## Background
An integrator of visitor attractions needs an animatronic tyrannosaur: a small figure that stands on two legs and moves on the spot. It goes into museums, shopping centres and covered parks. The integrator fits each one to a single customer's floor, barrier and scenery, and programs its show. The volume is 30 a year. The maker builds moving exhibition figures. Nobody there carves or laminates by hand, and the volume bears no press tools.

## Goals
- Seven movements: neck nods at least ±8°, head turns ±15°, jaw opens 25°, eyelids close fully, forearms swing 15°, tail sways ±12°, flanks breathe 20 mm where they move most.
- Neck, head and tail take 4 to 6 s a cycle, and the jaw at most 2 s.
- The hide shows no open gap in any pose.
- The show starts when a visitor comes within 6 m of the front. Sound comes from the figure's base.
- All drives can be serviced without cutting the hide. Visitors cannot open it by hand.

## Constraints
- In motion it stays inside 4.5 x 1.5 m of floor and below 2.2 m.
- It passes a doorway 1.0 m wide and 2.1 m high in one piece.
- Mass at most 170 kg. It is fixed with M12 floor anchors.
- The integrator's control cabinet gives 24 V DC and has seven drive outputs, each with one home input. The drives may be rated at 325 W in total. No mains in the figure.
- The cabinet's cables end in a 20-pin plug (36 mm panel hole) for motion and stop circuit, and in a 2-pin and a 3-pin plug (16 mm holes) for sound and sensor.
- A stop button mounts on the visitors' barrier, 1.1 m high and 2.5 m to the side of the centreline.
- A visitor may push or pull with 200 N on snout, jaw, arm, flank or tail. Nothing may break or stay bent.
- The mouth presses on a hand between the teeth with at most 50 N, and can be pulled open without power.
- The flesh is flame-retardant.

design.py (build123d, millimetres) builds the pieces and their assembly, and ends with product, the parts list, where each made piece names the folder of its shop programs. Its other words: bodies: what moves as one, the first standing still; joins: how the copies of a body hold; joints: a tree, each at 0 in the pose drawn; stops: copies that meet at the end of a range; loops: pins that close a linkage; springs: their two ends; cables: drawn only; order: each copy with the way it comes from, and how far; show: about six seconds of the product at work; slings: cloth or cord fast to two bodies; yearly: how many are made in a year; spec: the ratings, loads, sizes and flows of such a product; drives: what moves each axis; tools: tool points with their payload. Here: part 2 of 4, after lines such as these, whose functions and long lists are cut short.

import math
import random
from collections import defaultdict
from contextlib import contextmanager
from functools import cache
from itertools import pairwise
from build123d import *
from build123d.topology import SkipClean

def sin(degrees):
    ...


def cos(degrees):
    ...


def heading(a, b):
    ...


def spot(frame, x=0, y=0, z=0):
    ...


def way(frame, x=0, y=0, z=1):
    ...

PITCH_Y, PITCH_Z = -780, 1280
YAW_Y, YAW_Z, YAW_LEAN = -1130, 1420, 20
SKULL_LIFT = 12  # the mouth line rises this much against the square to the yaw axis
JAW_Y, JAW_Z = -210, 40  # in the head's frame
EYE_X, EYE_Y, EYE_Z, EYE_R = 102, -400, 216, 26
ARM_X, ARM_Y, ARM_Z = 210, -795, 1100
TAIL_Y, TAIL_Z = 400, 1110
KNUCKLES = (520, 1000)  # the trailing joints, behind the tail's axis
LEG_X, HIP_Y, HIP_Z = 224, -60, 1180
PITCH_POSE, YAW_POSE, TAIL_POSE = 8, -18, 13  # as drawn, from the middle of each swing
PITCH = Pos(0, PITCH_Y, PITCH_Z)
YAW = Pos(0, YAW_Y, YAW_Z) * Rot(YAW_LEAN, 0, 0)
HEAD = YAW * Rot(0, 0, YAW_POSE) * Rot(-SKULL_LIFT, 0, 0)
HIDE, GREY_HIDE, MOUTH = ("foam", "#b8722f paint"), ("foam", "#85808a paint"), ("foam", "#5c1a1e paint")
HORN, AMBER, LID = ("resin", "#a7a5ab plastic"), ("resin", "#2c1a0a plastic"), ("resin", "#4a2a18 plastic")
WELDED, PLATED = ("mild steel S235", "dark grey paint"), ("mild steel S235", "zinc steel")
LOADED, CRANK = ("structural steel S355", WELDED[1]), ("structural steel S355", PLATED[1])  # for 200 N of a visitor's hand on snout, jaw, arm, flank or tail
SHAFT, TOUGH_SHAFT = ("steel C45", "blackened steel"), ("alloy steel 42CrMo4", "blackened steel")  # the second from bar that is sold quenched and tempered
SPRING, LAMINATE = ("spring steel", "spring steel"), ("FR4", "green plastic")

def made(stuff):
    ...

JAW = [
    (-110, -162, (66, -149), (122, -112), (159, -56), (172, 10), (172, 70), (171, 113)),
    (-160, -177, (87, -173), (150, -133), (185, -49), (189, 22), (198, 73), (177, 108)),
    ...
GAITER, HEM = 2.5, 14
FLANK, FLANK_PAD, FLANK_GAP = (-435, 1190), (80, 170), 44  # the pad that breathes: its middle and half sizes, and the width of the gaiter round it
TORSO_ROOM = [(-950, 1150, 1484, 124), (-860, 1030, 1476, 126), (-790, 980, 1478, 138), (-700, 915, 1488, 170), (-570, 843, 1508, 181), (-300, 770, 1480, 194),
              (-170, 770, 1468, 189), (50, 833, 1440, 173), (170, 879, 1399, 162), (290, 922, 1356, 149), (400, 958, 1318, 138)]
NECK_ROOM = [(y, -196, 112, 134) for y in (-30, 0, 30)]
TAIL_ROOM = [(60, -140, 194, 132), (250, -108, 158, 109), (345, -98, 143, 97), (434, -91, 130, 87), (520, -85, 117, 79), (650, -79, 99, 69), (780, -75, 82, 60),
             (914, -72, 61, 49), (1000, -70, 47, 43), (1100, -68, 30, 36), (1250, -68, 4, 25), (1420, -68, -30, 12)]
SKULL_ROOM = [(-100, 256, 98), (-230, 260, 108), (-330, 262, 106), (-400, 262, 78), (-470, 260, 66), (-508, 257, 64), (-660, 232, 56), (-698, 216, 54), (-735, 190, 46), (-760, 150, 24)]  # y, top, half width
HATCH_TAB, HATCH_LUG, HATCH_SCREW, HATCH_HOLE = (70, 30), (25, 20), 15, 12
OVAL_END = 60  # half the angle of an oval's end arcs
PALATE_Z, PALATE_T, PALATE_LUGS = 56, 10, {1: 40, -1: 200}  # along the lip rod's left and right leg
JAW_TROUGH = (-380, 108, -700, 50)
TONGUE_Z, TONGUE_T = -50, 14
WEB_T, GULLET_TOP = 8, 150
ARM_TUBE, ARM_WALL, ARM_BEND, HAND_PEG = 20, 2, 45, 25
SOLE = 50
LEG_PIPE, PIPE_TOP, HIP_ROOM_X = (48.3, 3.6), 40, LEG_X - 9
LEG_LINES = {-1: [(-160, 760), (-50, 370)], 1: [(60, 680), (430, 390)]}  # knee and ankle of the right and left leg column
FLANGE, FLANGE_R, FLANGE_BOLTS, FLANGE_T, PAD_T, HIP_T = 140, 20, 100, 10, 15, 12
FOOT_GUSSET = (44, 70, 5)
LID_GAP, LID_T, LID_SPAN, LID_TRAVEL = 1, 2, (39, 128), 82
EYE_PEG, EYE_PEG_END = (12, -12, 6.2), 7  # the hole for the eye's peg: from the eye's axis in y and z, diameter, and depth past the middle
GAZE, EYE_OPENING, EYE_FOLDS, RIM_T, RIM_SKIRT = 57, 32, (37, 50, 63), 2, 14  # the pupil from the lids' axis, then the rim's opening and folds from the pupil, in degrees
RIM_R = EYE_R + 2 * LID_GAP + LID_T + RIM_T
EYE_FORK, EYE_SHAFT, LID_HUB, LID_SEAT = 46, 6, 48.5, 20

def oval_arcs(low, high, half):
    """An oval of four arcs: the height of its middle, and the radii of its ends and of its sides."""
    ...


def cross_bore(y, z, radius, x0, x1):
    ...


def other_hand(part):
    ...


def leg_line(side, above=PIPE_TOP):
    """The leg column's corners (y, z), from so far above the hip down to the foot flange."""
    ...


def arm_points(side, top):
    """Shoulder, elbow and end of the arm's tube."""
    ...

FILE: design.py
@made(LID)
def make_left_eyelid():
    inner, outer = EYE_R + LID_GAP, EYE_R + LID_GAP + LID_T
    with BuildPart() as lid:
        with BuildSketch(Plane.XY.rotated((180 - LID_SPAN[1], 0, 0))):
            Circle(outer)
            with Locations((0, 2)):
                Rectangle(2 * outer, outer, align=(Align.CENTER, Align.MIN), mode=Mode.INTERSECT)
        revolve(axis=Axis.X, revolution_arc=LID_SPAN[1] - LID_SPAN[0])
        add(cross_bore(0, 0, 6.5, LID_HUB - EYE_X, -10))
        Sphere(inner, rotation=(90, 0, -90), mode=Mode.SUBTRACT)
        add(cross_bore(0, 0, EYE_SHAFT / 2 + 0.05, LID_HUB - EYE_X, LID_HUB - EYE_X + LID_SEAT), mode=Mode.SUBTRACT)
    return lid.part


@made(LID)
def make_right_eyelid():
    return other_hand(make_left_eyelid())


@made(LID)
def make_left_eye_rim():
    """The fixed folds round the eye. The lid lies hidden under them, and comes down over all of their opening."""
    with BuildPart() as rim:
        with BuildSketch(Plane.XY.rotated((0, 0, -GAZE))) as section:
            Circle(RIM_R - 0.2)
            with Locations([tuple(polar(RIM_R - 2, a)) for a in EYE_FOLDS]):
                Circle(4)
            Polygon((0, 0), *(polar(2 * RIM_R, a) for a in (EYE_OPENING, 100, 178)), align=None, mode=Mode.INTERSECT)
        revolve(section.sketch, Axis((0, 0, 0), polar(1, -GAZE)))
        add(cross_bore(0, 0, RIM_R, 0, 2 * RIM_R), mode=Mode.INTERSECT)
        Sphere(RIM_R - RIM_T, rotation=(0, 0, 180), mode=Mode.SUBTRACT)
        add(cross_bore(0, 0, RIM_R, -RIM_SKIRT, 0) - cross_bore(0, 0, RIM_R - RIM_T + 0.2, -RIM_SKIRT, 0))
    return rim.part


@made(LID)
def make_right_eye_rim():
    return other_hand(make_left_eye_rim())


# ---------------------------------------------------------------- sizes of the skeleton and its drives, all

LEFT, RIGHT, BACK, FRONT, UP, DOWN = (1, 0, 0), (-1, 0, 0), (0, 1, 0), (0, -1, 0), (0, 0, 1), (0, 0, -1)
SIDES = {1: "Left", -1: "Right"}
STANDING = (Align.CENTER, Align.CENTER, Align.MIN)
HANGING = (Align.CENTER, Align.CENTER, Align.MAX)
THIN, MEDIUM, THICK, STOUT = 3, 5, 8, 10  # the plates
SLIP = 0.04  # a shaft under its bore
NOTCH = 0.2  # a cut-out over the tube that is welded into it

# Standard parts
CAP_SCREW = {3: (5.5, 2.5), 4: (7, 3), 6: (10, 5), 8: (13, 6), 10: (16, 8), 12: (18, 10)}  # ISO 4762: head and key
CLEAR = {3: 3.4, 4: 4.5, 6: 6.6, 12: 13.5}
PITCHES = {3: 0.5, 4: 0.7, 5: 0.8, 6: 1, 8: 1.25, 10: 1.5, 12: 1.75, 20: 1.5}  # M20 is a gland's fine thread
WASHER = {4: (4, 8, 0.5), 6: (6.4, 18, 1.6), 10: (10.5, 20, 2)}  # DIN 988, ISO 7093 and ISO 7089
SPRING_WASHER = {10: (10.2, 16, 2.5), 12: (12.2, 18, 2.5)}  # DIN 7980
PILLOW_H, PILLOW_FOOT, PILLOW_BOLTS, PILLOW_RING = 36.5, (140, 38, 15), 105, (33.7, -14.3, 19.8)  # UCP205
SWIVEL_UNIT = dict(bore=20, bolts=90, hole=12, ear=23, wide=60, flange=12, hub=25.5, ring=28.2, high=33.3, grub=5)  # UCFL204
ARM_UNIT = dict(bore=15, bolts=53, hole=7, ear=14, wide=35, flange=6, hub=12, ring=22, high=17, grub=3)  # KFL002
SET_SCREW = 5
COLLARS = {"Pillow block ring": (5, 25, PILLOW_RING[2] - 3.6),  # set screws: thread, the ring's bore, place along it
           **{f"{name} bearing ring": (unit["grub"], unit["bore"], (unit["hub"] + unit["high"]) / 2) for name, unit in (("Swivel", SWIVEL_UNIT), ("Arm", ARM_UNIT))}}
JAW_BEARING = (12, 17.1, 28, 8)  # 6001: bore, inner ring, outside, width
BALL_WIDTH, BALL_D, EYE_WIDTH, EYE_D, ROD_END, ROD_GRIP = 12, 15.9, 9, 22, 36, 12  # M8 rod end
SHOULDER_SCREW = {4: (3, 7, 7, 3, 2), 10: (8, 13, 16, 7, 5), 12: (10, 16, 18, 8, 6)}  # thread, its length, head, its height, key
EYE_BUSH, RIB_BUSH, BUSH_OVER = (10, 4, 14, 2), (18, 9, 24, 3), 0.04  # sintered bushes: seat and its length, flange and its height; they are sold over size
BUSH, ROCKER_BUSH = (10, 12, 8, 18, 1), (15, 17, 8, 23, 1)  # PTFE-lined bushes ISO 3547, which need no grease: bore, then the same
GROMMET = (9.5, 12, 15, 1.5, 8, 0.4)  # bore, hole, flange and its height, length, barb
GLAND = (20, 8, 25, 27)  # thread and its length, spanner, height
TIE_STRAP, TIE_HEAD = (3.6, 1.2), (4.6, 6.4, 6.2)
MOTOR_BOLTS, MOTOR_BOSS, MOTOR_LEGS = 50.8, 24, 10
MOTOR_SHAFT, MOTOR_FLATS, MOTOR_COLLAR = 14, 10, 17
MOTOR_PLUG, PLUG_HIGH = (-12, -22), 12
MOTORS = {"Neck": (90, 12, 25, 62, 110, 2900), "Swivel": (60, 12, 16, 60, 95, 2100), "Jaw": (50, 35, 5, 52, 80, 1150), "Light": (30, 20, 5, 52, 70, 1000)}  # W, rpm, N m, can, grams
# Gearboxes: diameter, depth, worm centres, start of the can. The 12 rpm ones are 100:1 from four-pole motors, on bronze wheels of module 0.8 and 0.7.
GEARBOXES = {"Neck": (104, 52, 50, 58), "Swivel": (92, 44, 44, 54), "Jaw": (76, 40, 36, 48), "Light": (76, 40, 36, 48)}
BLINK_BOX, BLINK_END, BLINK_CAN, BLINK_OUT, BLINK_BOLTS = (46, 32, 25), 14.5, (24.4, 31), 14, [(x, y) for x in (-25, 8) for y in (-9, 9)]

# A linkage lies in layers below the plane of its rod: spacers, crank and lever, motor plate.
SPACER = 10
LEVER_Z = -BALL_WIDTH / 2 - SPACER - THICK
MOTOR_Z = LEVER_Z - 8 - MEDIUM

# Base
BASE_TUBE, BASE_WALL, BASE_WIDTH, BASE_FRONT, BASE_BACK = SOLE, 2, 800, -900, 600
ANCHOR, ANCHOR_HOLE, ANCHOR_IN = 50, 14, 300
BAY_Y = (LEG_LINES[1][1][0] + BASE_BACK - BASE_TUBE / 2) / 2  # between the rear cross member and the end rail
CONSOLE_X, CONSOLE, CONSOLE_FOOT, CONSOLE_T = 0, (190, 100, 60), 25, 2
PANEL_HOLES = {"Cable gland": (-66, 20.3), "Speaker socket": (-24, 16.2), "Sensor socket": (8, 16.2), "Motion socket": (60, 36.3)}
STOP_BOX, STOP_ENTRY, STOP_LEAD, STOP_AT = (68, 68, 53), 13.5, 7, Pos(360, 1500)
SPEAKER_X, SPEAKER, SPEAKER_FEET = -205, (150, 150, 310), (170, 50)
SENSOR, SENSOR_FEET, SENSOR_Z = (44, 64, 30), 58, 90
HARNESS, HARNESS_HOLE, LEAD, SIGNAL = 12.7, 40, 6, 4

# Torso
RAIL, RAIL_X, RAIL_FRONT, PAD = 40, 75, -860, (30, 15)
RAIL_TOP = PITCH_Z - PILLOW_H - PAD[1]
BEAM_Z = RAIL_TOP - 1.5 * RAIL
HIP_X = LEG_X - LEG_PIPE[0] / 2 - FLANGE_T
STRUT, CHEST_Y, KEEL_FRONT, KEEL_TOP, BRACE, BRACE_RISE = 30, -690, -715, 980, 20, 125
HOOP_BAR, BODY_BAR = 6, 8  # the body's hoops are deeper, and stayed to the keel too, for 200 N on the flank
STAYS = {"Rail stay": (8, 125), "Keel stay": (6, 185), "Long stay": (6, 125), "Short stay": (6, 70)}
HOOPS = {**dict(zip(("Chest", "Withers", "Belly", "Loin", "Hip", "Croup", "Rump"), TORSO_ROOM[3:])),
         "Nape": NECK_ROOM[1], **{f"{nth} tail": TAIL_ROOM[k] for nth, k in zip(("First", "Second", "Third", "Fourth", "Fifth", "Sixth", "Last"), (1, 2, 3, 5, 6, 7, 9))}}
PITCH_SHAFT, PITCH_HUB, PITCH_PIN_X = (25, 180), (40, 110), 35
SPRING_ARM, SPRING_X, SPRING_BAR = 280, 34, (10, 104)
ARM_HUB, HANGER_X = (25, 26), 85
LIFT_Y, LIFT_HOLES = -230, (-40, 0, 40)  # the estimated centre of gravity, and the shackle's places from there
RIB_X, RIB_Y, RIB_Z, RIB_WIDTH, RIB_TIE = 90, -430, 1390, 22, 160
RIB_PIN, RIB_BOSS, RIB_PLAY = (12, 30), 26, 0.6
SLAT, SLAT_ZS = (8, 120), [FLANK[1] + z for z in (100, 0, -100)]
BOARD, BOARD_HOLES, BOARD_LIFT = (100, 170, 1.6), (88, 158), 5
BOARD_AT = Pos(0, HIP_Y, RAIL_TOP + THIN + BOARD_LIFT)
INLET_X, OUTLET_X, OUTLET_PITCH, HEADER_TOP = 36, -36, 20, 12
CHANNELS = ("eyelids", "jaw", "head yaw", "neck pitch", "breathing", "forearms", "tail yaw")  # the board's outlets, from the front
FUSE_PEG, FUSES = 2.7, [(-7.75, (k - 3) * OUTLET_PITCH - 6) for k in range(len(CHANNELS))]  # the middle of each fuse holder
RAIL_TIES, POST_TIES = {1: (-460, -310), -1: (-655, -460, -310, 70)}, (-200, -85, -30)

# The swivel of head and tail, about its own axis; its post stands at +y.
SWIVEL_HUB, HUB_FOOT, HUB_TOP, SWIVEL_PIN_Z, POST_Y, POST_PLATE = 40, -105, 13, -70, 80, 30
SWIVEL_SEATS = (HUB_FOOT - THICK - SWIVEL_UNIT["high"], HUB_TOP + 2 + STOUT)
SWIVEL_SHAFT = (SWIVEL_UNIT["bore"], 205)
TAIL_SWIVEL = Pos(0, TAIL_Y, TAIL_Z + 75) * Rot(0, 0, 180)
RUMP_Y = TAIL_Y - POST_Y - STRUT / 2
NECK_ROOT = (YAW.inverse() * PITCH).position

# Skull and jaw, in the head's frame
SKULL_TUBE, SPINE_Z, SKULL_POST_Y, CROWN_Z, CROWN_END = 25, -30, -177.5, 253.6, -500
SPINE_START = (SPINE_Z * -sin(SKULL_LIFT) - SWIVEL_HUB / 2) / cos(SKULL_LIFT)
WIRE, LIP_ROD = 8, (-460, 56.3, -700, 43.7)
LIP_Z = PALATE_Z + PALATE_T + WIRE / 2
ARCHES = {"Brow": (*SKULL_ROOM[1], GULLET_TOP + 2), "Cheek": (*SKULL_ROOM[4], LIP_Z - 3), "Snout": (*SKULL_ROOM[6], LIP_Z - 3)}
SNOUT_SLOPE = 36
THROAT_Y, THROAT_Z, THROAT_R, THROAT_LEG = JAW[0][0] + GAITER + HOOP_BAR / 2 - 0.2, 10, 162, 95  # this arch lies behind the neck gaiter's hem
THROAT_STAY_Z = SPINE_Z + (SKULL_TUBE + HOOP_BAR) / 2
JAW_HOUSING, JAW_SPACER, JAW_BAR_Y, STUB_ZS = (40, 40), 10, -410, (135, 185)
JAW_PLATE_X, ROCKER_PLAY = JAW_HOUSING[1] / 2 + JAW_SPACER, 0.5
ROCKER_X = JAW_PLATE_X - ROCKER_PLAY
JAW_BAR_Z = TONGUE_Z - WIRE - BRACE / 2
JAW_KNEE = Vector(JAW_BAR_Y + 60 - JAW_Y, JAW_BAR_Z - JAW_Z)  # this and the next three lines are about the jaw's hinge
PUSH_BAR, PUSH_ARM, EAR, HOOK_HOLE, JAW_STOP_AT = 12, 45, 8, 8, 32
ROCKER_BOSS, LOBE_REACH, LOBE_NOSE = 17, 42, 3
ROCKER_ARCH, JAW_HOOKS = [(-16, 56), (-46, 68), (-74, 54)], ((-40, 46), (-146, -70))
JAW_ROD = (JAW_TROUGH[0] - 10, JAW_TROUGH[1] - 6, JAW_TROUGH[2], JAW_TROUGH[3] - WIRE / 2)
EYE_BRACKET = (-14, 24, -24)  # the leg's front, back and foot from the eye's axis
BLINK_LEVER_Z, BLINK_MOTOR_Z, SMALL_BOSS = -THICK, -2 - BLINK_OUT, 8
LID_SHAFT = (EYE_SHAFT, 2 * (LID_HUB + LID_SEAT))

# Tail, in its frame; the knuckles about their own pins
TAIL_TUBE, KNUCKLE_BLOCK, KNUCKLE_REACH, KNUCKLE_PLAY, FORK, TUBE_GAP = 50, 20, 50, 0.6, (28, -70, 42), 20  # the block reaches out of the fork, so that the next tube and its weld swing clear
FORK_HIGH, BLOCK_HIGH = TAIL_TUBE + 2 * MEDIUM, TAIL_TUBE - 2 * BUSH[4] - KNUCKLE_PLAY
BLOCK_MIDDLE = (KNUCKLE_REACH - KNUCKLE_BLOCK / 2) / 2
KNUCKLE_SWING, STOP_ARM, STOP_PIN, STOP_PLAY = 8, 32, 6, 0.6
CENTRING_X, CENTRING_YS, SPRING_PEG = 27, (-55, 20), (6, 70)
TIP_DROOP, TIP_TUBE = 7, 250


def polar(radius, degrees):
    return Vector(radius * cos(degrees), radius * sin(degrees))


def frame(origin, z, x):
    return Plane(origin, x_dir=x, z_dir=z).location


class Linkage:
    """A crank that turns all round and rocks a lever by a rod. It lies in a frame whose z is the lever's axis; the motor stands on the chord of the lever's swing."""

    def __init__(self, at, rocker, crank, rod, middle, pose, side, can):
        self.at, self.rocker, self.crank, self.rod, self.angle, self.can = at, rocker, crank, rod, middle + pose, can
        self.pin = polar(rocker, self.angle)
        self.centre = polar(math.sqrt(rocker ** 2 - crank ** 2), middle) + polar(rod, middle + side * 90)
        apart = (self.pin - self.centre).length
        self.turn = heading(tuple(self.centre), tuple(self.pin)) + math.degrees(math.acos((apart ** 2 + crank ** 2 - rod ** 2) / (2 * apart * crank)))
        self.crank_pin = self.centre + polar(crank, self.turn)
        self.motor = Pos(self.centre) * Rot(0, 0, can)


NOD = Linkage(frame((-STRUT / 2 - MEDIUM - MOTOR_Z, PITCH_Y, PITCH_Z), LEFT, BACK), 200, 35.5, 220, 0, PITCH_POSE, -1, 0)
LOOK = Linkage(YAW * Pos(0, 0, HUB_FOOT - THICK - LEVER_Z), 120, 41.5, 120, 42, YAW_POSE, 1, -90)
WAG = Linkage(TAIL_SWIVEL * Pos(0, 0, HUB_FOOT - THICK - LEVER_Z), 120, 31.5, 120, 42, TAIL_POSE, 1, -90)
BITE = Linkage(HEAD * frame((-ROCKER_X - LEVER_Z, JAW_Y, JAW_Z), LEFT, BACK), 100, 27, 120, 180, -15.3, -1, 100)
BLINK = Linkage(HEAD * frame((BRACE / 2 + THIN + BLINK_MOTOR_Z, EYE_Y, EYE_Z), RIGHT, FRONT), 19, 12.7, 50, -90, LID_TRAVEL / 2, 1, 180)
CLAW = Linkage(frame((40, ARM_Y, ARM_Z), RIGHT, FRONT), 100, 18, 100, 240, 0, -1, 0)  # its crank clears the neck's, which faces it, in every phase of the two
BREATH = Linkage(frame((RIB_X, RIB_Y + LEVER_Z + THICK / 2, RIB_Z), FRONT, LEFT), 480, CLAW.crank, 160, -89, -2, -1, 180)
HEAD_CAN = LOOK.at * LOOK.motor * frame((-GEARBOXES["Swivel"][3] - 65, GEARBOXES["Swivel"][2], MOTOR_Z - MOTORS["Swivel"][3] / 2 - 2), LEFT, FRONT)  # where leads are tied to that motor
ARM_LUG = (ARM_Y - CHEST_Y - RAIL / 2 - 46, RAIL_TOP - RAIL - ARM_Z)  # the middle of its upper edge
ARM_LUG_BOLTS = [(ARM_LUG[0] + x, ARM_LUG[1] - 20) for x in (-22, 0, 22)]
TIE_ARM = math.sqrt(RIB_X ** 2 - (RIB_TIE / 2) ** 2)  # the tie crosses between the ribs' pivots, so that they swing apart
TIE_ANGLE = 180 - math.degrees(math.acos(TIE_ARM / RIB_X))
PUSH_ANGLE = heading((0, 0), tuple(JAW_KNEE))
LOBE_ANGLE = PUSH_ANGLE - math.degrees(math.acos((ROCKER_BOSS - LOBE_NOSE) / LOBE_REACH) - math.acos((ROCKER_BOSS + PUSH_BAR / 2) / PUSH_ARM))  # its flank touches the push bar
JAW_STOP = polar(PUSH_ARM, PUSH_ANGLE + JAW_STOP_AT) + (JAW_Y + PUSH_BAR / 2, JAW_Z)

# Springs: wire, outside, coils, free length
NECK_SPRING, JAW_SPRING, TAIL_SPRING, TIP_SPRING = (3.5, 34, 48, 215), (3.2, 24, 26, 110), (2, 14, 20, 61), (1.4, 14, 28, 61)
SPRING_FOOT = Vector(0, PITCH_Y + SPRING_ARM, KEEL_TOP - STRUT - SPRING_BAR[0] / 2)
SPRING_HEAD = Vector(0, PITCH_Y + SPRING_ARM * cos(PITCH_POSE), PITCH_Z + SPRING_ARM * sin(PITCH_POSE))
NECK_SPRING_FITTED = round((SPRING_HEAD - SPRING_FOOT).length - SPRING_BAR[0], 2)
JAW_SPRING_FITTED = round(math.hypot(math.dist(*JAW_HOOKS), THICK + ROCKER_PLAY) - HOOK_HOLE, 2)
TAIL_SPRING_FITTED = CENTRING_YS[1] - CENTRING_YS[0] - SPRING_PEG[0]


def width_at(row, z):
    """Half the width of an oval at this height."""
    middle, end, side = oval_arcs(*row[1:])
    if abs(z - middle) > side * cos(OVAL_END):
        return math.sqrt(end ** 2 - (abs(z - middle) - (row[2] - middle - end)) ** 2)
    return row[3] - side + math.sqrt(side ** 2 - (z - middle) ** 2)


def slat_x(y, z):
    """Where a slat lies against the left flank."""
    fore, aft = HOOPS["Withers"], HOOPS["Belly"]
    return width_at(fore, z) + (width_at(aft, z) - width_at(fore, z)) * (y - fore[0]) / (aft[0] - fore[0]) - SLAT[0] / 2


# ---------------------------------------------------------------- cutting, bending and drilling lists

def box(w, wall, h=None):
    return {"type": "box", "w": w, "h": h or w, "wall": wall, "r": 1.5 * wall}


def bar(w, h=None):
    return {"type": "rect", "w": w, "h": h or w}


def pipe(d, wall):
    return {"type": "tube", "d": d, "wall": wall}


def rod(d):
    return {"type": "round", "d": d}


def column(side):
    """Name, place, length and mitres of a leg's three pipes."""
    line = leg_line(side)
    ways = [heading(a, b) for a, b in pairwise(line)]
    cuts = [ways[0], *((a + b) / 2 for a, b in pairwise(ways)), ways[-1]]
    return [(f"{SIDES[side]} {bone} pipe", frame((side * LEG_X, *a), (0, cos(w), sin(w)), (0, -sin(w), cos(w))), math.dist(a, b), w - start, w - end)
            for bone, (a, b), w, (start, end) in zip(("thigh", "shin", "ankle"), pairwise(line), ways, pairwise(cuts))]


SAWN = {  # section, length, and the mitres at its start and end
    "Base rail": (box(BASE_TUBE, BASE_WALL), BASE_BACK - BASE_FRONT - BASE_TUBE, 45, -45),
    "Base end": (box(BASE_TUBE, BASE_WALL), BASE_WIDTH - BASE_TUBE, 45, -45),
    "Base cross member": (box(BASE_TUBE, 3), BASE_WIDTH - 2 * BASE_TUBE),
    **{name: (pipe(*LEG_PIPE), *cut) for side in SIDES for name, _, *cut in column(side)},
    "Spine rail": (box(RAIL, 2), RUMP_Y - RAIL_FRONT),
    "Hip beam": (box(RAIL, 2), 2 * (HIP_X - HIP_T)),
    "Spine cross member": (box(RAIL, 2), 2 * RAIL_X + RAIL),
    "Keel": (box(STRUT, 2), RUMP_Y - KEEL_FRONT),
    "Truss post": (box(STRUT, 2), BEAM_Z - RAIL / 2 - KEEL_TOP),
    "Truss brace": (box(BRACE, 2), BRACE_RISE / sin(45), 45, -45),
    "Bearing pad": (bar(*PAD), PILLOW_FOOT[0]),
    **{name: (rod(d), length) for name, (d, length) in STAYS.items()},
    "Eye peg": (rod(6), EYE_X + EYE_PEG_END - EYE_FORK + 2 * THIN),
    "Rib slat": (rod(SLAT[0]), SLAT[1]),
    "Rib boss": (rod(RIB_BOSS), RIB_PIN[1] - 2 * RIB_BUSH[3] - RIB_PLAY),
    "Neck hub": (bar(PITCH_HUB[0]), PITCH_HUB[1]),
    "Neck beam": (box(STRUT, 3), NECK_ROOT.Y - PITCH_HUB[0] / 2 - POST_Y - STRUT / 2),
    "Neck post": (box(STRUT, 3), SWIVEL_SEATS[1] + MEDIUM - NECK_ROOT.Z + STRUT / 2),
    "Tail post": (box(STRUT, 2), TAIL_SWIVEL.position.Z + SWIVEL_SEATS[1] + MEDIUM - KEEL_TOP + STRUT),
    "Swivel hub": (bar(SWIVEL_HUB), HUB_TOP - HUB_FOOT),
    "Arm hub": (bar(ARM_HUB[0]), ARM_HUB[1]),
    "Skull spine": (box(SKULL_TUBE, 2), SPINE_START - SKULL_POST_Y - SKULL_TUBE / 2, SKULL_LIFT, 0),
    "Skull post": (box(SKULL_TUBE, 2), CROWN_Z - SPINE_Z + SKULL_TUBE / 2),
    "Crown bar": (box(BRACE, 2), SKULL_POST_Y - SKULL_TUBE / 2 - CROWN_END, 0, SNOUT_SLOPE / 2),
    "Snout tube": (box(BRACE, 2), (CROWN_Z - BRACE / 2 - LIP_Z - WIRE / 2) / sin(SNOUT_SLOPE), -SNOUT_SLOPE / 2, 90 - SNOUT_SLOPE),
    "Motor stub": (box(BRACE, 2), ROCKER_X + LEVER_Z - MOTOR_Z - MEDIUM - SKULL_TUBE / 2),
    "Jaw bar": (box(BRACE, 2), 200),
    "Throat stay": (rod(HOOP_BAR), 2 * math.sqrt((THROAT_R - HOOP_BAR) ** 2 - (THROAT_Z - THROAT_STAY_Z + HOOP_BAR / 2) ** 2)),
    "Push bar": (rod(PUSH_BAR), 2 * JAW_PLATE_X),
    "Jaw stop": (bar(STOUT, BRACE), SKULL_POST_Y - SKULL_TUBE / 2 - JAW_STOP.X),
    "Chin tube": (box(BRACE, 2), JAW_BAR_Y - BRACE / 2 - JAW_TROUGH[2] + JAW_TROUGH[3] - 2),
    "Tail root tube": (box(STRUT, 2, TAIL_TUBE), KNUCKLES[0] - TUBE_GAP - SWIVEL_HUB / 2),
    "Tail middle tube": (box(BRACE, 2, TAIL_TUBE), KNUCKLES[1] - KNUCKLES[0] - TUBE_GAP - KNUCKLE_REACH),
    "Tail tip tube": (box(BRACE, 2), TIP_TUBE, -TIP_DROOP, 0),
    "Knuckle block": (bar(KNUCKLE_BLOCK, KNUCKLE_REACH + KNUCKLE_BLOCK / 2), BLOCK_HIGH),
}


def hoop_depth(row):
    return BODY_BAR if row in TORSO_ROOM else HOOP_BAR


def hoop_moves(row):
    """From the bottom once round; the ends are butt welded."""
    _, end, side = (r - hoop_depth(row) / 2 for r in oval_arcs(*row[1:]))
    return [(OVAL_END, end), (180 - 2 * OVAL_END, side), (2 * OVAL_END, end), (180 - 2 * OVAL_END, side), (OVAL_END - math.degrees(1 / end), end)]


def horseshoe_moves(heel, half, nose, radius):
    leg = math.sqrt(half ** 2 + (heel - nose) ** 2 - radius ** 2)
    return [leg, (2 * (heading((0, nose), (half, heel)) + heading((0, 0), (leg, radius))), radius), leg]


def corner_moves(points, radius):
    turns = [abs((heading(b, c) - heading(a, b) + 180) % 360 - 180) for a, b, c in zip(points, points[1:], points[2:])]
    lost = [0, *(radius * sin(turn / 2) / cos(turn / 2) for turn in turns), 0]
    feeds = [math.dist(a, b) - u - v for (a, b), (u, v) in zip(pairwise(points), pairwise(lost))]
    return [feeds[0], *(move for turn, feed in zip(turns, feeds[1:]) for move in ((turn, radius), feed))]


BENT = {  # section, then straights and bends (angle, radius), all to one side; hoops and arches are flat-sided, for the glue
    **{f"{name} hoop": (bar(hoop_depth(row), HOOP_BAR), hoop_moves(row)) for name, row in HOOPS.items()},
    **{f"{name} arch": (bar(HOOP_BAR), [move for move in (top - half - foot, (180, half - HOOP_BAR / 2), top - half - foot) if move]) for name, (_, top, half, foot) in ARCHES.items()},
    "Throat arch": (bar(HOOP_BAR), [THROAT_LEG, (180, THROAT_R - HOOP_BAR / 2), THROAT_LEG]),
    "Lip rod": (rod(WIRE), horseshoe_moves(*LIP_ROD)),
    "Jaw rod": (rod(WIRE), horseshoe_moves(*JAW_ROD)),
    **{f"{SIDES[side]} arm tube": (pipe(ARM_TUBE, ARM_WALL), corner_moves([p[1:] for p in arm_points(side, ARM_Z - ARM_HUB[0] / 2)], ARM_BEND)) for side in SIDES},
}


def holes(places, d, depth, kind="drill", along=DOWN):
    return [{"at": list(at), "along": list(along), "d": d, "depth": depth, "kind": kind} for at in places]


def through(points, d, thickness, kind):
    return holes([(*tuple(p)[:2], thickness) for p in points], d, thickness, kind)

def corners(x, y):
    return [(u * x / 2, v * y / 2) for u in (1, -1) for v in (1, -1)]


def hub_holes(size, length, bore, pin, z):
    return holes([(size / 2, 0, z)], pin, size, along=RIGHT) + through([(0, 0)], bore, length, "ream")


FLANGE_HOLES = corners(FLANGE_BOLTS, FLANGE_BOLTS)
ARM_SHAFT = (ARM_UNIT["bore"], 2 * ARM_X + ARM_HUB[1])
ARM_LEVER_X = spot(CLAW.at, z=LEVER_Z + THICK + ARM_HUB[1] / 2)[0]
HOLES = {
    **{name: through(FLANGE_HOLES, 12, thickness, "tap") for name, thickness in (("Foot pad", PAD_T), ("Hip plate", HIP_T))},
    "Base end": holes([(BASE_TUBE / 2, 0, SAWN["Base end"][1] / 2)], GROMMET[1], BASE_WALL, along=RIGHT),
    "Pipe cap": through([(0, 0)], GLAND[0], THICK, "tap"),
    "Speaker tray": through(corners(*SPEAKER_FEET), 4, MEDIUM, "tap"),
    "Sensor plate": through([(side * SENSOR_FEET / 2, 0) for side in SIDES], 4, MEDIUM, "tap"),
    "Hatch lug": through([(HATCH_SCREW, 0)], 6, MEDIUM, "tap"),
    "Board tray": through(corners(*BOARD_HOLES), 3, THIN, "tap"),
    "Bearing pad": holes([(0, PAD[1] / 2, (PILLOW_FOOT[0] + end * PILLOW_BOLTS) / 2) for end in (1, -1)], 10, PAD[1], "tap", FRONT),
    "Swivel plate": through([(side * SWIVEL_UNIT["bolts"] / 2, 0) for side in SIDES], 10, STOUT, "tap"),
    "Arm hanger": through([(side * ARM_UNIT["bolts"] / 2, 0) for side in SIDES], 6, THICK, "tap"),
    "Arm motor lug": through(ARM_LUG_BOLTS, 6, THICK, "tap"),
    "Rib post": through([(0, 0)], 10, STOUT, "tap"),
    "Rib boss": through([(0, 0)], RIB_BUSH[0], SAWN["Rib boss"][1], "ream"),
    "Left rib": through([BREATH.pin, polar(TIE_ARM, TIE_ANGLE)], 8, THICK, "tap"),
    "Right rib": through([polar(TIE_ARM, -TIE_ANGLE)], 8, THICK, "tap"),
    "Neck lever": through([(NOD.rocker, 0)], 8, THICK, "tap") + through([(SPRING_ARM, 0)], SPRING_BAR[0] + 0.1, THICK, "drill"),
    "Swivel lever": through([(LOOK.rocker, 0)], 8, THICK, "tap"),
    "Arm lever": through([(CLAW.rocker, 0)], 8, THICK, "tap"),
    "Jaw plate": through([(0, 0)], JAW_BEARING[0], THICK, "ream"),
    "Jaw lever": through([(0, 0)], JAW_BEARING[0], THICK, "ream"),
    "Jaw rocker": through([(0, 0)], ROCKER_BUSH[1], THICK, "ream") + through([BITE.pin], 8, THICK, "tap"),
    **{f"{name} crank": through([(drive.crank, 0)], 8, THICK, "tap") for name, drive in (("Neck", NOD), ("Head", LOOK), ("Tail", WAG), ("Jaw", BITE), ("Short", CLAW))},
    **{name: through([(0, 0)], EYE_SHAFT, THICK, "ream") + holes([(0, -SMALL_BOSS, THICK / 2)], 3, SMALL_BOSS - 2, "tap", BACK) + through([(reach, 0)], 3, THICK, "tap")
       for name, reach in (("Eyelid crank", BLINK.crank), ("Eyelid lever", BLINK.rocker))},
    "Eyelid link": through([(0, 0), (BLINK.rod, 0)], 4.1, MEDIUM, "drill"),
    "Eye bracket": holes([(EYE_FORK, 0, 0)], EYE_BUSH[0], 2 * EYE_FORK, "ream", RIGHT) + [hole for side in SIDES for hole in holes([(side * EYE_FORK, *EYE_PEG[:2])], EYE_PEG[2], THIN, along=(-side, 0, 0))]
                   + holes([(-EYE_FORK, -round(BLINK.pin.X), round(BLINK.pin.Y))], 5, THIN, along=LEFT),  # the last lets the key through to the link's screw
    "Neck hub": hub_holes(*PITCH_HUB, PITCH_SHAFT[0], 6, PITCH_HUB[1] / 2 + PITCH_PIN_X),
    "Swivel hub": hub_holes(SWIVEL_HUB, HUB_TOP - HUB_FOOT, SWIVEL_SHAFT[0], 6, SWIVEL_PIN_Z - HUB_FOOT),
    "Arm hub": hub_holes(*ARM_HUB, ARM_SHAFT[0], 5, ARM_HUB[1] / 2),
    "Neck shaft": holes([(PITCH_SHAFT[0] / 2, 0, PITCH_SHAFT[1] / 2 + PITCH_PIN_X)], 6, PITCH_SHAFT[0], along=RIGHT),
    "Swivel shaft": holes([(SWIVEL_SHAFT[0] / 2, 0, SWIVEL_PIN_Z - SWIVEL_SEATS[0])], 6, SWIVEL_SHAFT[0], along=RIGHT),
    "Arm shaft": holes([(ARM_SHAFT[0] / 2, 0, ARM_SHAFT[1] / 2 + x) for x in (-ARM_X, ARM_LEVER_X, ARM_X)], 5, ARM_SHAFT[0], along=RIGHT),
    **{name: holes([(SAWN[name][0]["w"] / 2, 0, SAWN[name][1] + TUBE_GAP + CENTRING_YS[0])], SPRING_PEG[0] + 0.1, SAWN[name][0]["w"], along=RIGHT) for name in ("Tail root tube", "Tail middle tube")},
    "Knuckle block": through([(0, -BLOCK_MIDDLE)], BUSH[1], BLOCK_HIGH, "ream") + through([(0, STOP_ARM - BLOCK_MIDDLE)], STOP_PIN, BLOCK_HIGH, "ream")
                     + holes([(KNUCKLE_BLOCK / 2, CENTRING_YS[1] - BLOCK_MIDDLE, BLOCK_HIGH / 2)], SPRING_PEG[0] + 0.1, KNUCKLE_BLOCK, along=RIGHT),
}


# Turned pieces, as (radius, z) round their half section
def shaft_section(d, length, lead=1):
    r = (d - SLIP) / 2
    return [(0, 0), (r - lead, 0), (r, lead), (r, length - lead), (r - lead, length), (0, length)]


def sleeve_section(bore, d, length, lead=0.3):
    return [(bore / 2, 0), (d / 2 - lead, 0), (d / 2, lead), (d / 2, length - lead), (d / 2 - lead, length), (bore / 2, length)]


SLEEVES = {"Rod spacer": (8.2, 16, SPACER), "Peg socket": (EYE_PEG[2], 10, 20), "Jaw spacer": (12.1, ROCKER_BUSH[0] - SLIP, JAW_SPACER), "Jaw sleeve": (12.2, 17, JAW_HOUSING[1] - 2 * JAW_BEARING[3])}
JAW_SHAFT, JAW_SHAFT_TAP = (JAW_BEARING[0], 2 * (JAW_PLATE_X + THICK) - 1), (14, 18)
JAW_SHOULDER, JAW_SEAT, SMALL_LEAD = 24, JAW_BEARING[2] - 0.02, 0.5  # the seat is N7
HOOK_BARS = {"Spring bar": (*SPRING_BAR, SPRING_X, 4, 2), "Spring peg": (*SPRING_PEG, CENTRING_X, 2.5, 1.2)}  # size, then place, width and depth of the grooves


# ---------------------------------------------------------------- sawn and bent pieces

def stock(section):
    with BuildSketch(mode=Mode.PRIVATE) as shape:
        if "d" in section:
            Circle(section["d"] / 2)
        elif "r" in section:
            RectangleRounded(section["w"], section["h"], section["r"])
        else:
            Rectangle(section["w"], section["h"])
        if "wall" in section:
            offset(amount=-section["wall"], mode=Mode.SUBTRACT)
    return shape.face()


def drills(name):
    return [Solid.make_cylinder(hole["d"] / 2, hole["depth"], Plane(hole["at"], z_dir=hole["along"])) for hole in HOLES.get(name, [])]


def sawn(name):
    """Along z from 0."""
    section, length, start, end = (*SAWN[name], 0, 0)[:4]
    with BuildPart() as piece:
        extrude(Pos(0, 0, -BASE_TUBE) * stock(section), length + 2 * BASE_TUBE, dir=UP)
        split(bisect_by=Plane((0, 0, 0), z_dir=(-sin(start), 0, cos(start))))
        split(bisect_by=Plane((0, 0, length), z_dir=(sin(end), 0, -cos(end))))
        if name in HOLES:
            add(drills(name), mode=Mode.SUBTRACT)
    return piece.part


def bent(name):
    """From the origin along x, bending toward y."""
    section, moves = BENT[name]
    at = Location()
    with BuildPart() as piece:
        for move in moves:
            end = at * Plane.YZ.location * stock(section)
            if isinstance(move, tuple):
                angle, radius = move
                revolve(end, Axis(spot(at, y=radius), UP), angle)
                at = at * Pos(0, radius) * Rot(0, 0, angle) * Pos(0, -radius)
            else:
                extrude(end, move, dir=way(at, 1, 0, 0))
                at = at * Pos(move, 0)
    return piece.part


@made(WELDED)
def make_base_rail():
    return sawn("Base rail")


@made(WELDED)
def make_base_end():
    return sawn("Base end")


@made(WELDED)
def make_base_cross_member():
    return sawn("Base cross member")


@made(WELDED)
def make_left_thigh_pipe():
    return sawn("Left thigh pipe")


@made(WELDED)
def make_left_shin_pipe():
    return sawn("Left shin pipe")


@made(WELDED)
def make_left_ankle_pipe():
    return sawn("Left ankle pipe")


@made(WELDED)
def make_right_thigh_pipe():
    return sawn("Right thigh pipe")


@made(WELDED)
def make_right_shin_pipe():
    return sawn("Right shin pipe")


@made(WELDED)
def make_right_ankle_pipe():
    return sawn("Right ankle pipe")


@made(WELDED)
def make_spine_rail():
    return sawn("Spine rail")


@made(WELDED)
def make_hip_beam():
    return sawn("Hip beam")


@made(WELDED)
def make_spine_cross_member():
    return sawn("Spine cross member")


@made(WELDED)
def make_keel():
    return sawn("Keel")


@made(WELDED)
def make_truss_post():
    return sawn("Truss post")


@made(WELDED)
def make_truss_brace():
    return sawn("Truss brace")


@made(WELDED)
def make_bearing_pad():
    return sawn("Bearing pad")


@made(LOADED)
def make_rail_stay():
    return sawn("Rail stay")


@made(LOADED)
def make_keel_stay():
    return sawn("Keel stay")


@made(LOADED)
def make_throat_stay():
    return sawn("Throat stay")


@made(LOADED)
def make_long_stay():
    return sawn("Long stay")


@made(WELDED)
def make_short_stay():
    return sawn("Short stay")


@made(PLATED)
def make_eye_peg():
    return sawn("Eye peg")


@made(LOADED)
def make_rib_slat():
    return sawn("Rib slat")


@made(WELDED)
def make_rib_boss():
    return sawn("Rib boss")


@made(WELDED)
def make_neck_hub():
    return sawn("Neck hub")


@made(LOADED)
def make_neck_beam():
    return sawn("Neck beam")


@made(LOADED)
def make_neck_post():
    return sawn("Neck post")


@made(WELDED)
def make_tail_post():
    return sawn("Tail post")


@made(WELDED)
def make_swivel_hub():
    return sawn("Swivel hub")


@made(LOADED)
def make_arm_hub():
    return sawn("Arm hub")


@made(LOADED)
def make_skull_spine():
    return sawn("Skull spine")


@made(LOADED)
def make_skull_post():
    return sawn("Skull post")


@made(LOADED)
def make_crown_bar():
    return sawn("Crown bar")


@made(LOADED)
def make_snout_tube():
    return sawn("Snout tube")


@made(LOADED)
def make_motor_stub():
    return sawn("Motor stub")


@made(LOADED)
def make_jaw_bar():
    return sawn("Jaw bar")


@made(LOADED)
def make_push_bar():
    return sawn("Push bar")


@made(LOADED)
def make_jaw_stop():
    return sawn("Jaw stop")


@made(LOADED)
def make_chin_tube():
    return sawn("Chin tube")


@made(LOADED)
def make_tail_root_tube():
    return sawn("Tail root tube")


@made(LOADED)
def make_tail_middle_tube():
    return sawn("Tail middle tube")


@made(LOADED)
def make_tail_tip_tube():
    return sawn("Tail tip tube")


@made(WELDED)
def make_knuckle_block():
    return sawn("Knuckle block")


@made(LOADED)
def make_chest_hoop():
    return bent("Chest hoop")


@made(LOADED)
def make_withers_hoop():
    return bent("Withers hoop")


@made(LOADED)
def make_belly_hoop():
    return bent("Belly hoop")


@made(LOADED)
def make_loin_hoop():
    return bent("Loin hoop")


@made(LOADED)
def make_hip_hoop():
    return bent("Hip hoop")


@made(LOADED)
def make_croup_hoop():
    return bent("Croup hoop")


@made(LOADED)
def make_rump_hoop():
    return bent("Rump hoop")


@made(WELDED)
def make_throat_arch():
    return bent("Throat arch")


@made(WELDED)
def make_nape_hoop():
    return bent("Nape hoop")


@made(WELDED)
def make_first_tail_hoop():
    return bent("First tail hoop")


@made(WELDED)
def make_second_tail_hoop():
    return bent("Second tail hoop")


@made(WELDED)
def make_third_tail_hoop():
    return bent("Third tail hoop")


@made(WELDED)
def make_fourth_tail_hoop():
    return bent("Fourth tail hoop")


@made(WELDED)
def make_fifth_tail_hoop():
    return bent("Fifth tail hoop")


@made(WELDED)
def make_sixth_tail_hoop():
    return bent("Sixth tail hoop")


@made(WELDED)
def make_last_tail_hoop():
    return bent("Last tail hoop")


@made(WELDED)
def make_brow_arch():
    return bent("Brow arch")


@made(WELDED)
def make_cheek_arch():
    return bent("Cheek arch")


@made(WELDED)
def make_snout_arch():
    return bent("Snout arch")


@made(WELDED)
def make_lip_rod():
    return bent("Lip rod")


@made(WELDED)
def make_jaw_rod():
    return bent("Jaw rod")


@made(LOADED)
def make_left_arm_tube():
    return bent("Left arm tube")


@made(LOADED)
def make_right_arm_tube():
    return bent("Right arm tube")


# ---------------------------------------------------------------- plates

def plate(outline, thickness, name=None):
    with BuildPart() as piece:
        extrude(outline.sketch, thickness, dir=UP)
        if name:
            add(drills(name), mode=Mode.SUBTRACT)
    return piece.part


def strap(points, width):
    """A strip with round ends along these points."""
    with BuildSketch(mode=Mode.PRIVATE) as strip:
        for a, b in pairwise(Vector(p) for p in points):
            SlotCenterPoint((a + b) / 2, b, width)
    return strip.sketch


def taper(reach, boss, end):
    """A lever's outline along x: two radii and their tangents."""
    with BuildSketch(mode=Mode.PRIVATE) as lever:
        with BuildLine():
            a = math.degrees(math.acos((boss - end) / reach))
            ThreePointArc(polar(boss, a), (-boss, 0), polar(boss, -a))
            ThreePointArc(polar(end, -a) + (reach, 0), (reach + end, 0), polar(end, a) + (reach, 0))
            for turn in (a, -a):
                Line(polar(boss, turn), polar(end, turn) + (reach, 0))
        make_face()
    return lever.sketch


def panel(xs, ys, radius=6):
    with BuildSketch(mode=Mode.PRIVATE) as field:
        with Locations((sum(xs) / 2, sum(ys) / 2)):
            RectangleRounded(xs[1] - xs[0], ys[1] - ys[0], radius)
    return field.sketch


def motor_holes(drive):
    with BuildSketch(mode=Mode.PRIVATE) as pattern:
        with Locations(drive.motor):
            Circle(MOTOR_BOSS / 2 + 0.2)
            with PolarLocations(MOTOR_BOLTS / 2, 3):
                Circle(CLEAR[6] / 2)
    return pattern.sketch


@made(WELDED)
def make_anchor_lug():
    with BuildSketch() as outline:
        RectangleRounded(ANCHOR, ANCHOR, 4)
        Circle(ANCHOR_HOLE / 2, mode=Mode.SUBTRACT)
    return plate(outline, THICK)


@made(WELDED)
def make_foot_pad():
    with BuildSketch() as outline:
        RectangleRounded(FLANGE, FLANGE, FLANGE_R)
        Circle(HARNESS_HOLE / 2, mode=Mode.SUBTRACT)
        Rectangle(18, FLANGE, align=(Align.CENTER, Align.MIN), mode=Mode.SUBTRACT)  # the harness comes in from behind
    return plate(outline, PAD_T, "Foot pad")


@made(WELDED)
def make_hip_plate():
    with BuildSketch() as outline:
        RectangleRounded(FLANGE, FLANGE, FLANGE_R)
        with PolarLocations(FLANGE / 2, 4):
            Circle(28, mode=Mode.SUBTRACT)
    return plate(outline, HIP_T, "Hip plate")


@made(WELDED)
def make_leg_flange():
    with BuildSketch() as outline:
        RectangleRounded(FLANGE, FLANGE, FLANGE_R)
        Circle(HARNESS_HOLE / 2, mode=Mode.SUBTRACT)
        with Locations(FLANGE_HOLES):
            Circle(CLEAR[12] / 2, mode=Mode.SUBTRACT)
    return plate(outline, FLANGE_T)


@made(WELDED)
def make_foot_gusset():
    long, high, thickness = FOOT_GUSSET
    with BuildSketch() as outline:
        Polygon((6, 0), (long, 0), (long, 4), (4, high), (0, high), (0, 6), align=None)
    return plate(outline, thickness)


@made(WELDED)
def make_pipe_cap():
    with BuildSketch() as outline:
        Circle(22)
    return plate(outline, THICK, "Pipe cap")


@made(WELDED)
def make_speaker_tray():
    with BuildSketch() as outline:
        RectangleRounded(SPEAKER_FEET[0] + 20, SPEAKER[1], 6)
        RectangleRounded(SPEAKER_FEET[0] - 24, SPEAKER[1] - 40, 10, mode=Mode.SUBTRACT)
    return plate(outline, MEDIUM, "Speaker tray")


@made(WELDED)
def make_sensor_plate():
    with BuildSketch() as outline:
        RectangleRounded(SENSOR_FEET + 18, 2 * (SENSOR_Z - SOLE), 3)
        Circle(7, mode=Mode.SUBTRACT)
    return plate(outline, MEDIUM, "Sensor plate")


@made(WELDED)
def make_board_tray():
    with BuildSketch() as outline:
        RectangleRounded(2 * RAIL_X, BOARD[1] + 6, 6)
        RectangleRounded(BOARD[0] - 30, BOARD[1] - 40, 10, mode=Mode.SUBTRACT)
    return plate(outline, THIN, "Board tray")


@made(WELDED)
def make_hatch_lug():
    long, wide = HATCH_LUG
    with BuildSketch() as outline:
        add(panel((0, long), (-wide / 2, wide / 2), 2))
    return plate(outline, MEDIUM, "Hatch lug")


@made(PLATED)
def make_hatch_tab():
    long, wide = HATCH_TAB
    with BuildSketch() as outline:
        add(panel((2, long), (-wide / 2, wide / 2)))
        with Locations((HATCH_SCREW, 0)):
            Circle(CLEAR[6] / 2, mode=Mode.SUBTRACT)
    return plate(outline, THIN)


@made(WELDED)
def make_swivel_plate():
    half, back = SWIVEL_UNIT["bolts"] / 2 + 15, POST_Y + STRUT / 2
    with BuildSketch() as outline:
        Polygon((-half, -30), (half, -30), (half, 15), (25, back - STRUT), (25, back), (-25, back), (-25, back - STRUT), (-half, 15), align=None)
        fillet(outline.vertices(), 4)
        Circle(SWIVEL_SHAFT[0] / 2 + 3, mode=Mode.SUBTRACT)
        with Locations((0, POST_Y)):
            Rectangle(STRUT + NOTCH, STRUT, mode=Mode.SUBTRACT)
    return plate(outline, STOUT, "Swivel plate")


def swivel_motor_plate(drive):
    with BuildSketch() as outline:
        front, back = POST_Y - STRUT / 2, round(drive.centre.Y) + 38
        half = [(POST_PLATE, front), (POST_PLATE, front + STRUT), (42, front + 2 * STRUT), (42, back)]
        Polygon(*half, *((-x, y) for x, y in half[::-1]), align=None)
        fillet(outline.vertices(), 6)
        add(motor_holes(drive), mode=Mode.SUBTRACT)
        with Locations((0, POST_Y)):
            Rectangle(STRUT + NOTCH, STRUT, mode=Mode.SUBTRACT)
    return plate(outline, MEDIUM)


@made(LOADED)
def make_head_motor_plate():
    return swivel_motor_plate(LOOK)


@made(LOADED)
def make_tail_motor_plate():
    return swivel_motor_plate(WAG)


@made(WELDED)
def make_neck_motor_plate():
    """It lies on the side of chest post and keel."""
    with BuildSketch() as outline:
        add(panel((CHEST_Y - PITCH_Y - 8, round(NOD.centre.X) + 38), (KEEL_TOP - PITCH_Z - 20, round(NOD.centre.Y) + 38)))
        add(motor_holes(NOD), mode=Mode.SUBTRACT)
    return plate(outline, MEDIUM)


@made(WELDED)
def make_arm_motor_lug():
    """It hangs under the left rail, behind the chest's cross member."""
    with BuildSketch() as outline:
        with Locations(ARM_LUG):
            Rectangle(66, 32, align=(Align.CENTER, Align.MAX))
        fillet(outline.vertices().sort_by(Axis.Y)[:2], 6)
    return plate(outline, THICK, "Arm motor lug")


@made(PLATED)
def make_arm_motor_plate():
    x, y, top = round(CLAW.centre.X), round(CLAW.centre.Y), ARM_LUG[1] - 6
    with BuildSketch() as outline:
        Polygon((x - 38, y - 38), (x + 38, y - 38), (x + 38, y), (ARM_LUG[0] + 33, top), (ARM_LUG[0] - 33, top), align=None)
        fillet(outline.vertices().sort_by(Axis.Y)[:3], 12)
        add(motor_holes(CLAW), mode=Mode.SUBTRACT)
        with Locations(ARM_LUG_BOLTS):
            Circle(CLEAR[6] / 2, mode=Mode.SUBTRACT)
    return plate(outline, MEDIUM)


@made(WELDED)
def make_rib_motor_plate():
    """It hangs on the keel."""
    x, y, top = round(BREATH.centre.X), round(BREATH.centre.Y), KEEL_TOP - RIB_Z
    with BuildSketch() as outline:
        Polygon((x - 38, y - 36), (x + 36, y - 36), (27 - RIB_X, top - 40), (27 - RIB_X, top), (x, top), (x - 38, y + 30), align=None)
        fillet(outline.vertices(), 6)
        add(motor_holes(BREATH), mode=Mode.SUBTRACT)
        with Locations((-RIB_X, top - STRUT / 2)):
            Rectangle(STRUT + NOTCH, STRUT, mode=Mode.SUBTRACT)
    return plate(outline, MEDIUM)


@made(WELDED)
def make_jaw_motor_plate():
    with BuildSketch() as outline:
        add(panel((round(BITE.centre.X) - 36, SKULL_POST_Y - JAW_Y + 14), (STUB_ZS[0] - JAW_Z - 14, STUB_ZS[1] - JAW_Z + 14)))
        add(motor_holes(BITE), mode=Mode.SUBTRACT)
    return plate(outline, MEDIUM)


@made(WELDED)
def make_eyelid_motor_plate():
    with BuildSketch() as outline:
        add(panel((BLINK.rod - 16, BLINK.rod + 33), (round(BLINK.centre.Y) - 17, CROWN_Z - EYE_Z - 6), 3))
        with Locations(BLINK.motor):
            Circle(5.5, mode=Mode.SUBTRACT)
            with Locations(BLINK_BOLTS):
                Circle(CLEAR[3] / 2, mode=Mode.SUBTRACT)
    return plate(outline, THIN)


@made(WELDED)
def make_arm_hanger():
    with BuildSketch() as outline:
        half = [(37, -18), (37, 14), (20, RAIL_TOP - RAIL - ARM_Z)]
        Polygon(*half, *((-x, y) for x, y in half[::-1]), align=None)
        fillet(outline.vertices().sort_by(Axis.Y)[:4], 10)
        Circle(ARM_SHAFT[0] / 2 + 2, mode=Mode.SUBTRACT)
    return plate(outline, THICK, "Arm hanger")


@made(WELDED)
def make_lifting_plate():
    """It stands on the inside of a spine rail; a shackle goes into the hole that hangs the figure level."""
    with BuildSketch() as outline:
        add(panel((-55, 55), (-30, 42)))
        with Locations([(x, 26) for x in LIFT_HOLES]):
            Circle(7, mode=Mode.SUBTRACT)
    return plate(outline, THICK)


@made(LOADED)
def make_rib_post():
    with BuildSketch() as outline:
        Polygon((RAIL_X - RIB_X - 17, RAIL_TOP - RIB_Z), (RAIL_X - RIB_X + 17, RAIL_TOP - RIB_Z), (12, 13), (-12, 13), align=None)
        fillet(outline.vertices().sort_by(Axis.Y)[2:], 8)
    return plate(outline, STOUT, "Rib post")


def rib(side, *reach):
    slats = [(slat_x(RIB_Y, z) - RIB_X, z - RIB_Z) for z in SLAT_ZS]
    with BuildSketch() as outline:
        add(strap([(0, 0), *((x - RIB_WIDTH / 2, y) for x, y in slats), *reach], RIB_WIDTH))
        add(strap([polar(TIE_ARM, side * TIE_ANGLE), (0, 0)], RIB_WIDTH))
        Circle(RIB_BOSS / 2 + 8)
        Circle((RIB_BOSS + NOTCH) / 2, mode=Mode.SUBTRACT)
        with Locations([(x + 0.3 - abs(slat_x(RIB_Y + THICK / 2, z) - RIB_X - x), y) for (x, y), z in zip(slats, SLAT_ZS)]):
            Circle(SLAT[0] / 2 + 0.3, mode=Mode.SUBTRACT)
    return plate(outline, THICK, f"{SIDES[side]} rib")


@made(WELDED)
def make_left_rib():
    return rib(1, BREATH.pin)


@made(WELDED)
def make_right_rib():
    return rib(-1)


@made(WELDED)
def make_neck_lever():
    """Its fork takes the hub."""
    with BuildSketch() as outline:
        add(taper(SPRING_ARM, 40, 14))
        with Locations(Rot(0, 0, YAW_LEAN - PITCH_POSE)):
            Rectangle(PITCH_HUB[0], PITCH_HUB[0] + NOTCH, mode=Mode.SUBTRACT)
            with Locations((-8, 0)):
                Rectangle(50, 100, align=(Align.MAX, Align.CENTER), mode=Mode.SUBTRACT)
        add(Pos(62, 0) * taper(100, 18, 9), mode=Mode.SUBTRACT)
    return plate(outline, THICK, "Neck lever")


def lever(name, drive, bore):
    with BuildSketch() as outline:
        add(taper(drive.rocker, bore / 2 + 9, 12))
        Circle(bore / 2 + 0.3, mode=Mode.SUBTRACT)
    return plate(outline, THICK, name)


@made(LOADED)
def make_swivel_lever():
    return lever("Swivel lever", LOOK, SWIVEL_SHAFT[0])


@made(WELDED)
def make_arm_lever():
    return lever("Arm lever", CLAW, ARM_SHAFT[0])


def jaw_side(name, hook=None):
    end = Vector(JAW_BAR_Y + BRACE / 2 - JAW_Y, JAW_KNEE.Y)
    with BuildSketch() as outline:
        add(strap([(0, 0), JAW_KNEE, end], 22))
        Circle(17)
        with Locations(end):
            Rectangle(30, 30, align=(Align.MAX, Align.CENTER), mode=Mode.SUBTRACT)
        if hook:
            add(strap([JAW_KNEE - (10, 0), hook], 2 * EAR))
            with Locations(hook):
                Circle(HOOK_HOLE / 2, mode=Mode.SUBTRACT)
    return plate(outline, THICK, name)


@made(LOADED)
def make_jaw_plate():
    return jaw_side("Jaw plate")


@made(LOADED)
def make_jaw_lever():
    return jaw_side("Jaw lever", JAW_HOOKS[1])


@made(CRANK)
def make_jaw_rocker():
    """It arches over the closing spring; its lobe lies on the jaw's push bar, and tapers so that the spring passes it when the jaw is held open."""
    with BuildSketch() as outline:
        add(strap([(0, 0), *ROCKER_ARCH, BITE.pin], 18))
        add([Rot(0, 0, LOBE_ANGLE) * taper(LOBE_REACH, ROCKER_BOSS, LOBE_NOSE), strap([ROCKER_ARCH[0], JAW_HOOKS[0]], 2 * EAR)])
        with Locations(BITE.pin):
            Circle(11)
        with Locations(JAW_HOOKS[0]):
            Circle(HOOK_HOLE / 2, mode=Mode.SUBTRACT)
    return plate(outline, THICK, "Jaw rocker")


def crank(name, drive):
    """Its hole has the two flats of the motor's shaft."""
    with BuildSketch(mode=Mode.PRIVATE) as hole:
        Circle(MOTOR_SHAFT / 2 + 0.1)
        Rectangle(MOTOR_FLATS + 0.2, 2 * MOTOR_SHAFT, mode=Mode.INTERSECT)
    with BuildSketch() as outline:
        add(taper(drive.crank, 15, 12))
        add(hole.sketch, mode=Mode.SUBTRACT)
    return plate(outline, THICK, name)


@made(CRANK)
def make_neck_crank():
    return crank("Neck crank", NOD)


@made(CRANK)
def make_head_crank():
    return crank("Head crank", LOOK)


@made(CRANK)
def make_tail_crank():
    return crank("Tail crank", WAG)


@made(CRANK)
def make_jaw_crank():
    return crank("Jaw crank", BITE)


@made(CRANK)
def make_short_crank():
    return crank("Short crank", CLAW)


def small_arm(name, reach):
    with BuildSketch() as outline:
        Circle(SMALL_BOSS)
        add(strap([(0, 0), (reach, 0)], 10))
    return plate(outline, THICK, name)


@made(PLATED)
def make_eyelid_crank():
    return small_arm("Eyelid crank", BLINK.crank)


@made(PLATED)
def make_eyelid_lever():
    return small_arm("Eyelid lever", BLINK.rocker)


@made(PLATED)
def make_eyelid_link():
    with BuildSketch() as outline:
        add(strap([(0, 0), (BLINK.rod, 0)], 12))
    return plate(outline, MEDIUM, "Eyelid link")


@made(LOADED)
def make_fork_plate():
    """The knuckle's stop pin swings free in its curved slot, and meets only the ends."""
    (wide, start, end), swing = FORK, KNUCKLE_SWING - math.degrees(STOP_PLAY / STOP_ARM)
    with BuildSketch() as outline:
        add(panel((-wide / 2, wide / 2), (start, end)))
        Circle(BUSH[0] / 2 + 0.1, mode=Mode.SUBTRACT)
        SlotArc(Edge.make_three_point_arc(*(polar(STOP_ARM, 90 + a) for a in (-swing, 0, swing))), STOP_PIN + 2 * STOP_PLAY, mode=Mode.SUBTRACT)
    return plate(outline, MEDIUM)


def folded(points, thickness):
    """The section of a sheet whose middle runs through these corners, bent at a radius of its thickness."""
    with BuildSketch(mode=Mode.PRIVATE) as section:
        with BuildLine():
            FilletPolyline(*points, radius=1.5 * thickness)
        trace(line_width=thickness)
    return section.sketch


@made(WELDED)
def make_console():
    long, wide, high = CONSOLE
    half = [(wide / 2 + CONSOLE_FOOT, CONSOLE_T / 2), ((wide - CONSOLE_T) / 2, CONSOLE_T / 2), ((wide - CONSOLE_T) / 2, high - CONSOLE_T / 2)]
    with BuildPart() as hood:
        extrude(Plane.YZ * folded([*half, *((-y, z) for y, z in half[::-1])], CONSOLE_T), long / 2, both=True)
        for x, d in PANEL_HOLES.values():
            with Locations((x, 0, high)):
                Hole(d / 2)
    return hood.part


@made(WELDED)
def make_eye_bracket():
    """About the middle of the eyes' axis."""
    front, back, foot = EYE_BRACKET
    x, top = EYE_FORK - THIN / 2, CROWN_Z - BRACE - EYE_Z - THIN / 2
    with BuildPart() as bracket:
        extrude(Plane.XZ.offset(-front) * folded([(x, foot), (x, top), (-x, top), (-x, foot)], THIN), back - front, dir=BACK)
        add(drills("Eye bracket"), mode=Mode.SUBTRACT)
    return bracket.part


@made(MOUTH)
def make_gullet_web():
    with BuildSketch() as outline:
        Rectangle(2 * (JAW_TROUGH[1] - WEB_T), GULLET_TOP - TONGUE_Z, align=(Align.CENTER, Align.MIN))
    return plate(outline, WEB_T)


@made(MOUTH)
def make_cheek_web():
    with BuildSketch() as outline:
        Polygon((JAW_TROUGH[0], TONGUE_Z), (JAW_Y, TONGUE_Z), (JAW_Y, GULLET_TOP - 25), (JAW_Y - 60, GULLET_TOP), (JAW_TROUGH[0], GULLET_TOP), align=None)
    return plate(outline, WEB_T)


@made(LAMINATE)
def make_junction_board():
    with BuildSketch() as outline:
        Rectangle(*BOARD[:2])
        with Locations(corners(*BOARD_HOLES)):
            Circle(1.6, mode=Mode.SUBTRACT)
        with Locations(FUSES):
            Circle(FUSE_PEG / 2, mode=Mode.SUBTRACT)
    return plate(outline, BOARD[2])


# ---------------------------------------------------------------- turned pieces and springs

def turned(section, name=None):
    with BuildPart() as piece:
        with BuildSketch(Plane.XZ):
            Polygon(*section, align=None)
        revolve(axis=Axis.Z)
        if name:
            add(drills(name), mode=Mode.SUBTRACT)
    return piece.part


def ring(bore, d, length):
    return turned([(bore / 2, 0), (d / 2, 0), (d / 2, length), (bore / 2, length)])


@made(SHAFT)
def make_neck_shaft():
    return turned(shaft_section(*PITCH_SHAFT), "Neck shaft")


@made(SHAFT)
def make_swivel_shaft():
    return turned(shaft_section(*SWIVEL_SHAFT), "Swivel shaft")


@made(TOUGH_SHAFT)
def make_arm_shaft():
    return turned(shaft_section(*ARM_SHAFT), "Arm shaft")


@made(SHAFT)
def make_eyelid_shaft():
    return turned(shaft_section(*LID_SHAFT, SMALL_LEAD))


@made(SHAFT)
def make_jaw_shaft():
    """Both ends are tapped M6."""
    tapped, drilled = JAW_SHAFT_TAP
    hole = [(0, drilled + 1.5), (2.5, drilled), (2.5, tapped), (3, tapped), (3, 0)]
    return turned([*hole, *shaft_section(*JAW_SHAFT, SMALL_LEAD)[1:-1], *((r, JAW_SHAFT[1] - z) for r, z in hole[::-1])])


@made(WELDED)
def make_jaw_housing():
    """Seats for two 6001 bearings."""
    d, length = JAW_HOUSING
    seat, deep = JAW_SEAT / 2, JAW_BEARING[3]
    end = [(JAW_SHOULDER / 2, deep), (seat, deep), (seat, SMALL_LEAD), (seat + SMALL_LEAD, 0), (d / 2, 0)]
    return turned([*end, *((r, length - z) for r, z in end[::-1])])


def hook_bar(d, length, x, wide, deep):
    """Two springs hook into its grooves."""
    z = length / 2 - x
    end = [(0, 0), (d / 2 - SMALL_LEAD, 0), (d / 2, SMALL_LEAD), (d / 2, z - wide / 2), (d / 2 - deep, z - wide / 2), (d / 2 - deep, z + wide / 2), (d / 2, z + wide / 2)]
    return turned([*end, *((r, length - z) for r, z in end[::-1])])


@made(WELDED)
def make_spring_bar():
    return hook_bar(*HOOK_BARS["Spring bar"])


@made(WELDED)
def make_spring_peg():
    return hook_bar(*HOOK_BARS["Spring peg"])


@made(PLATED)
def make_rod_spacer():
    return ring(*SLEEVES["Rod spacer"])


@made(WELDED)
def make_peg_socket():
    return ring(*SLEEVES["Peg socket"])


@made(SHAFT)
def make_jaw_spacer():
    return ring(*SLEEVES["Jaw spacer"])


@made(PLATED)
def make_jaw_sleeve():
    return ring(*SLEEVES["Jaw sleeve"])


@made(SPRING)
def make_neck_spring():
    wire, outer, *_ = NECK_SPRING
    return ring(outer - 2 * wire, outer, NECK_SPRING_FITTED)


@made(SPRING)
def make_jaw_spring():
    wire, outer, *_ = JAW_SPRING
    return ring(outer - 2 * wire, outer, JAW_SPRING_FITTED)


@made(SPRING)
def make_tail_spring():
    wire, outer, *_ = TAIL_SPRING
    return ring(outer - 2 * wire, outer, TAIL_SPRING_FITTED)


@made(SPRING)
def make_tip_spring():
    wire, outer, *_ = TIP_SPRING
    return ring(outer - 2 * wire, outer, TAIL_SPRING_FITTED)


# ---------------------------------------------------------------- bought parts

def thread(d, start, end, male=False, pitch=None):
    return {"male": male, "d": d, "pitch": pitch or PITCHES[d], "from": list(start), "to": list(end)}
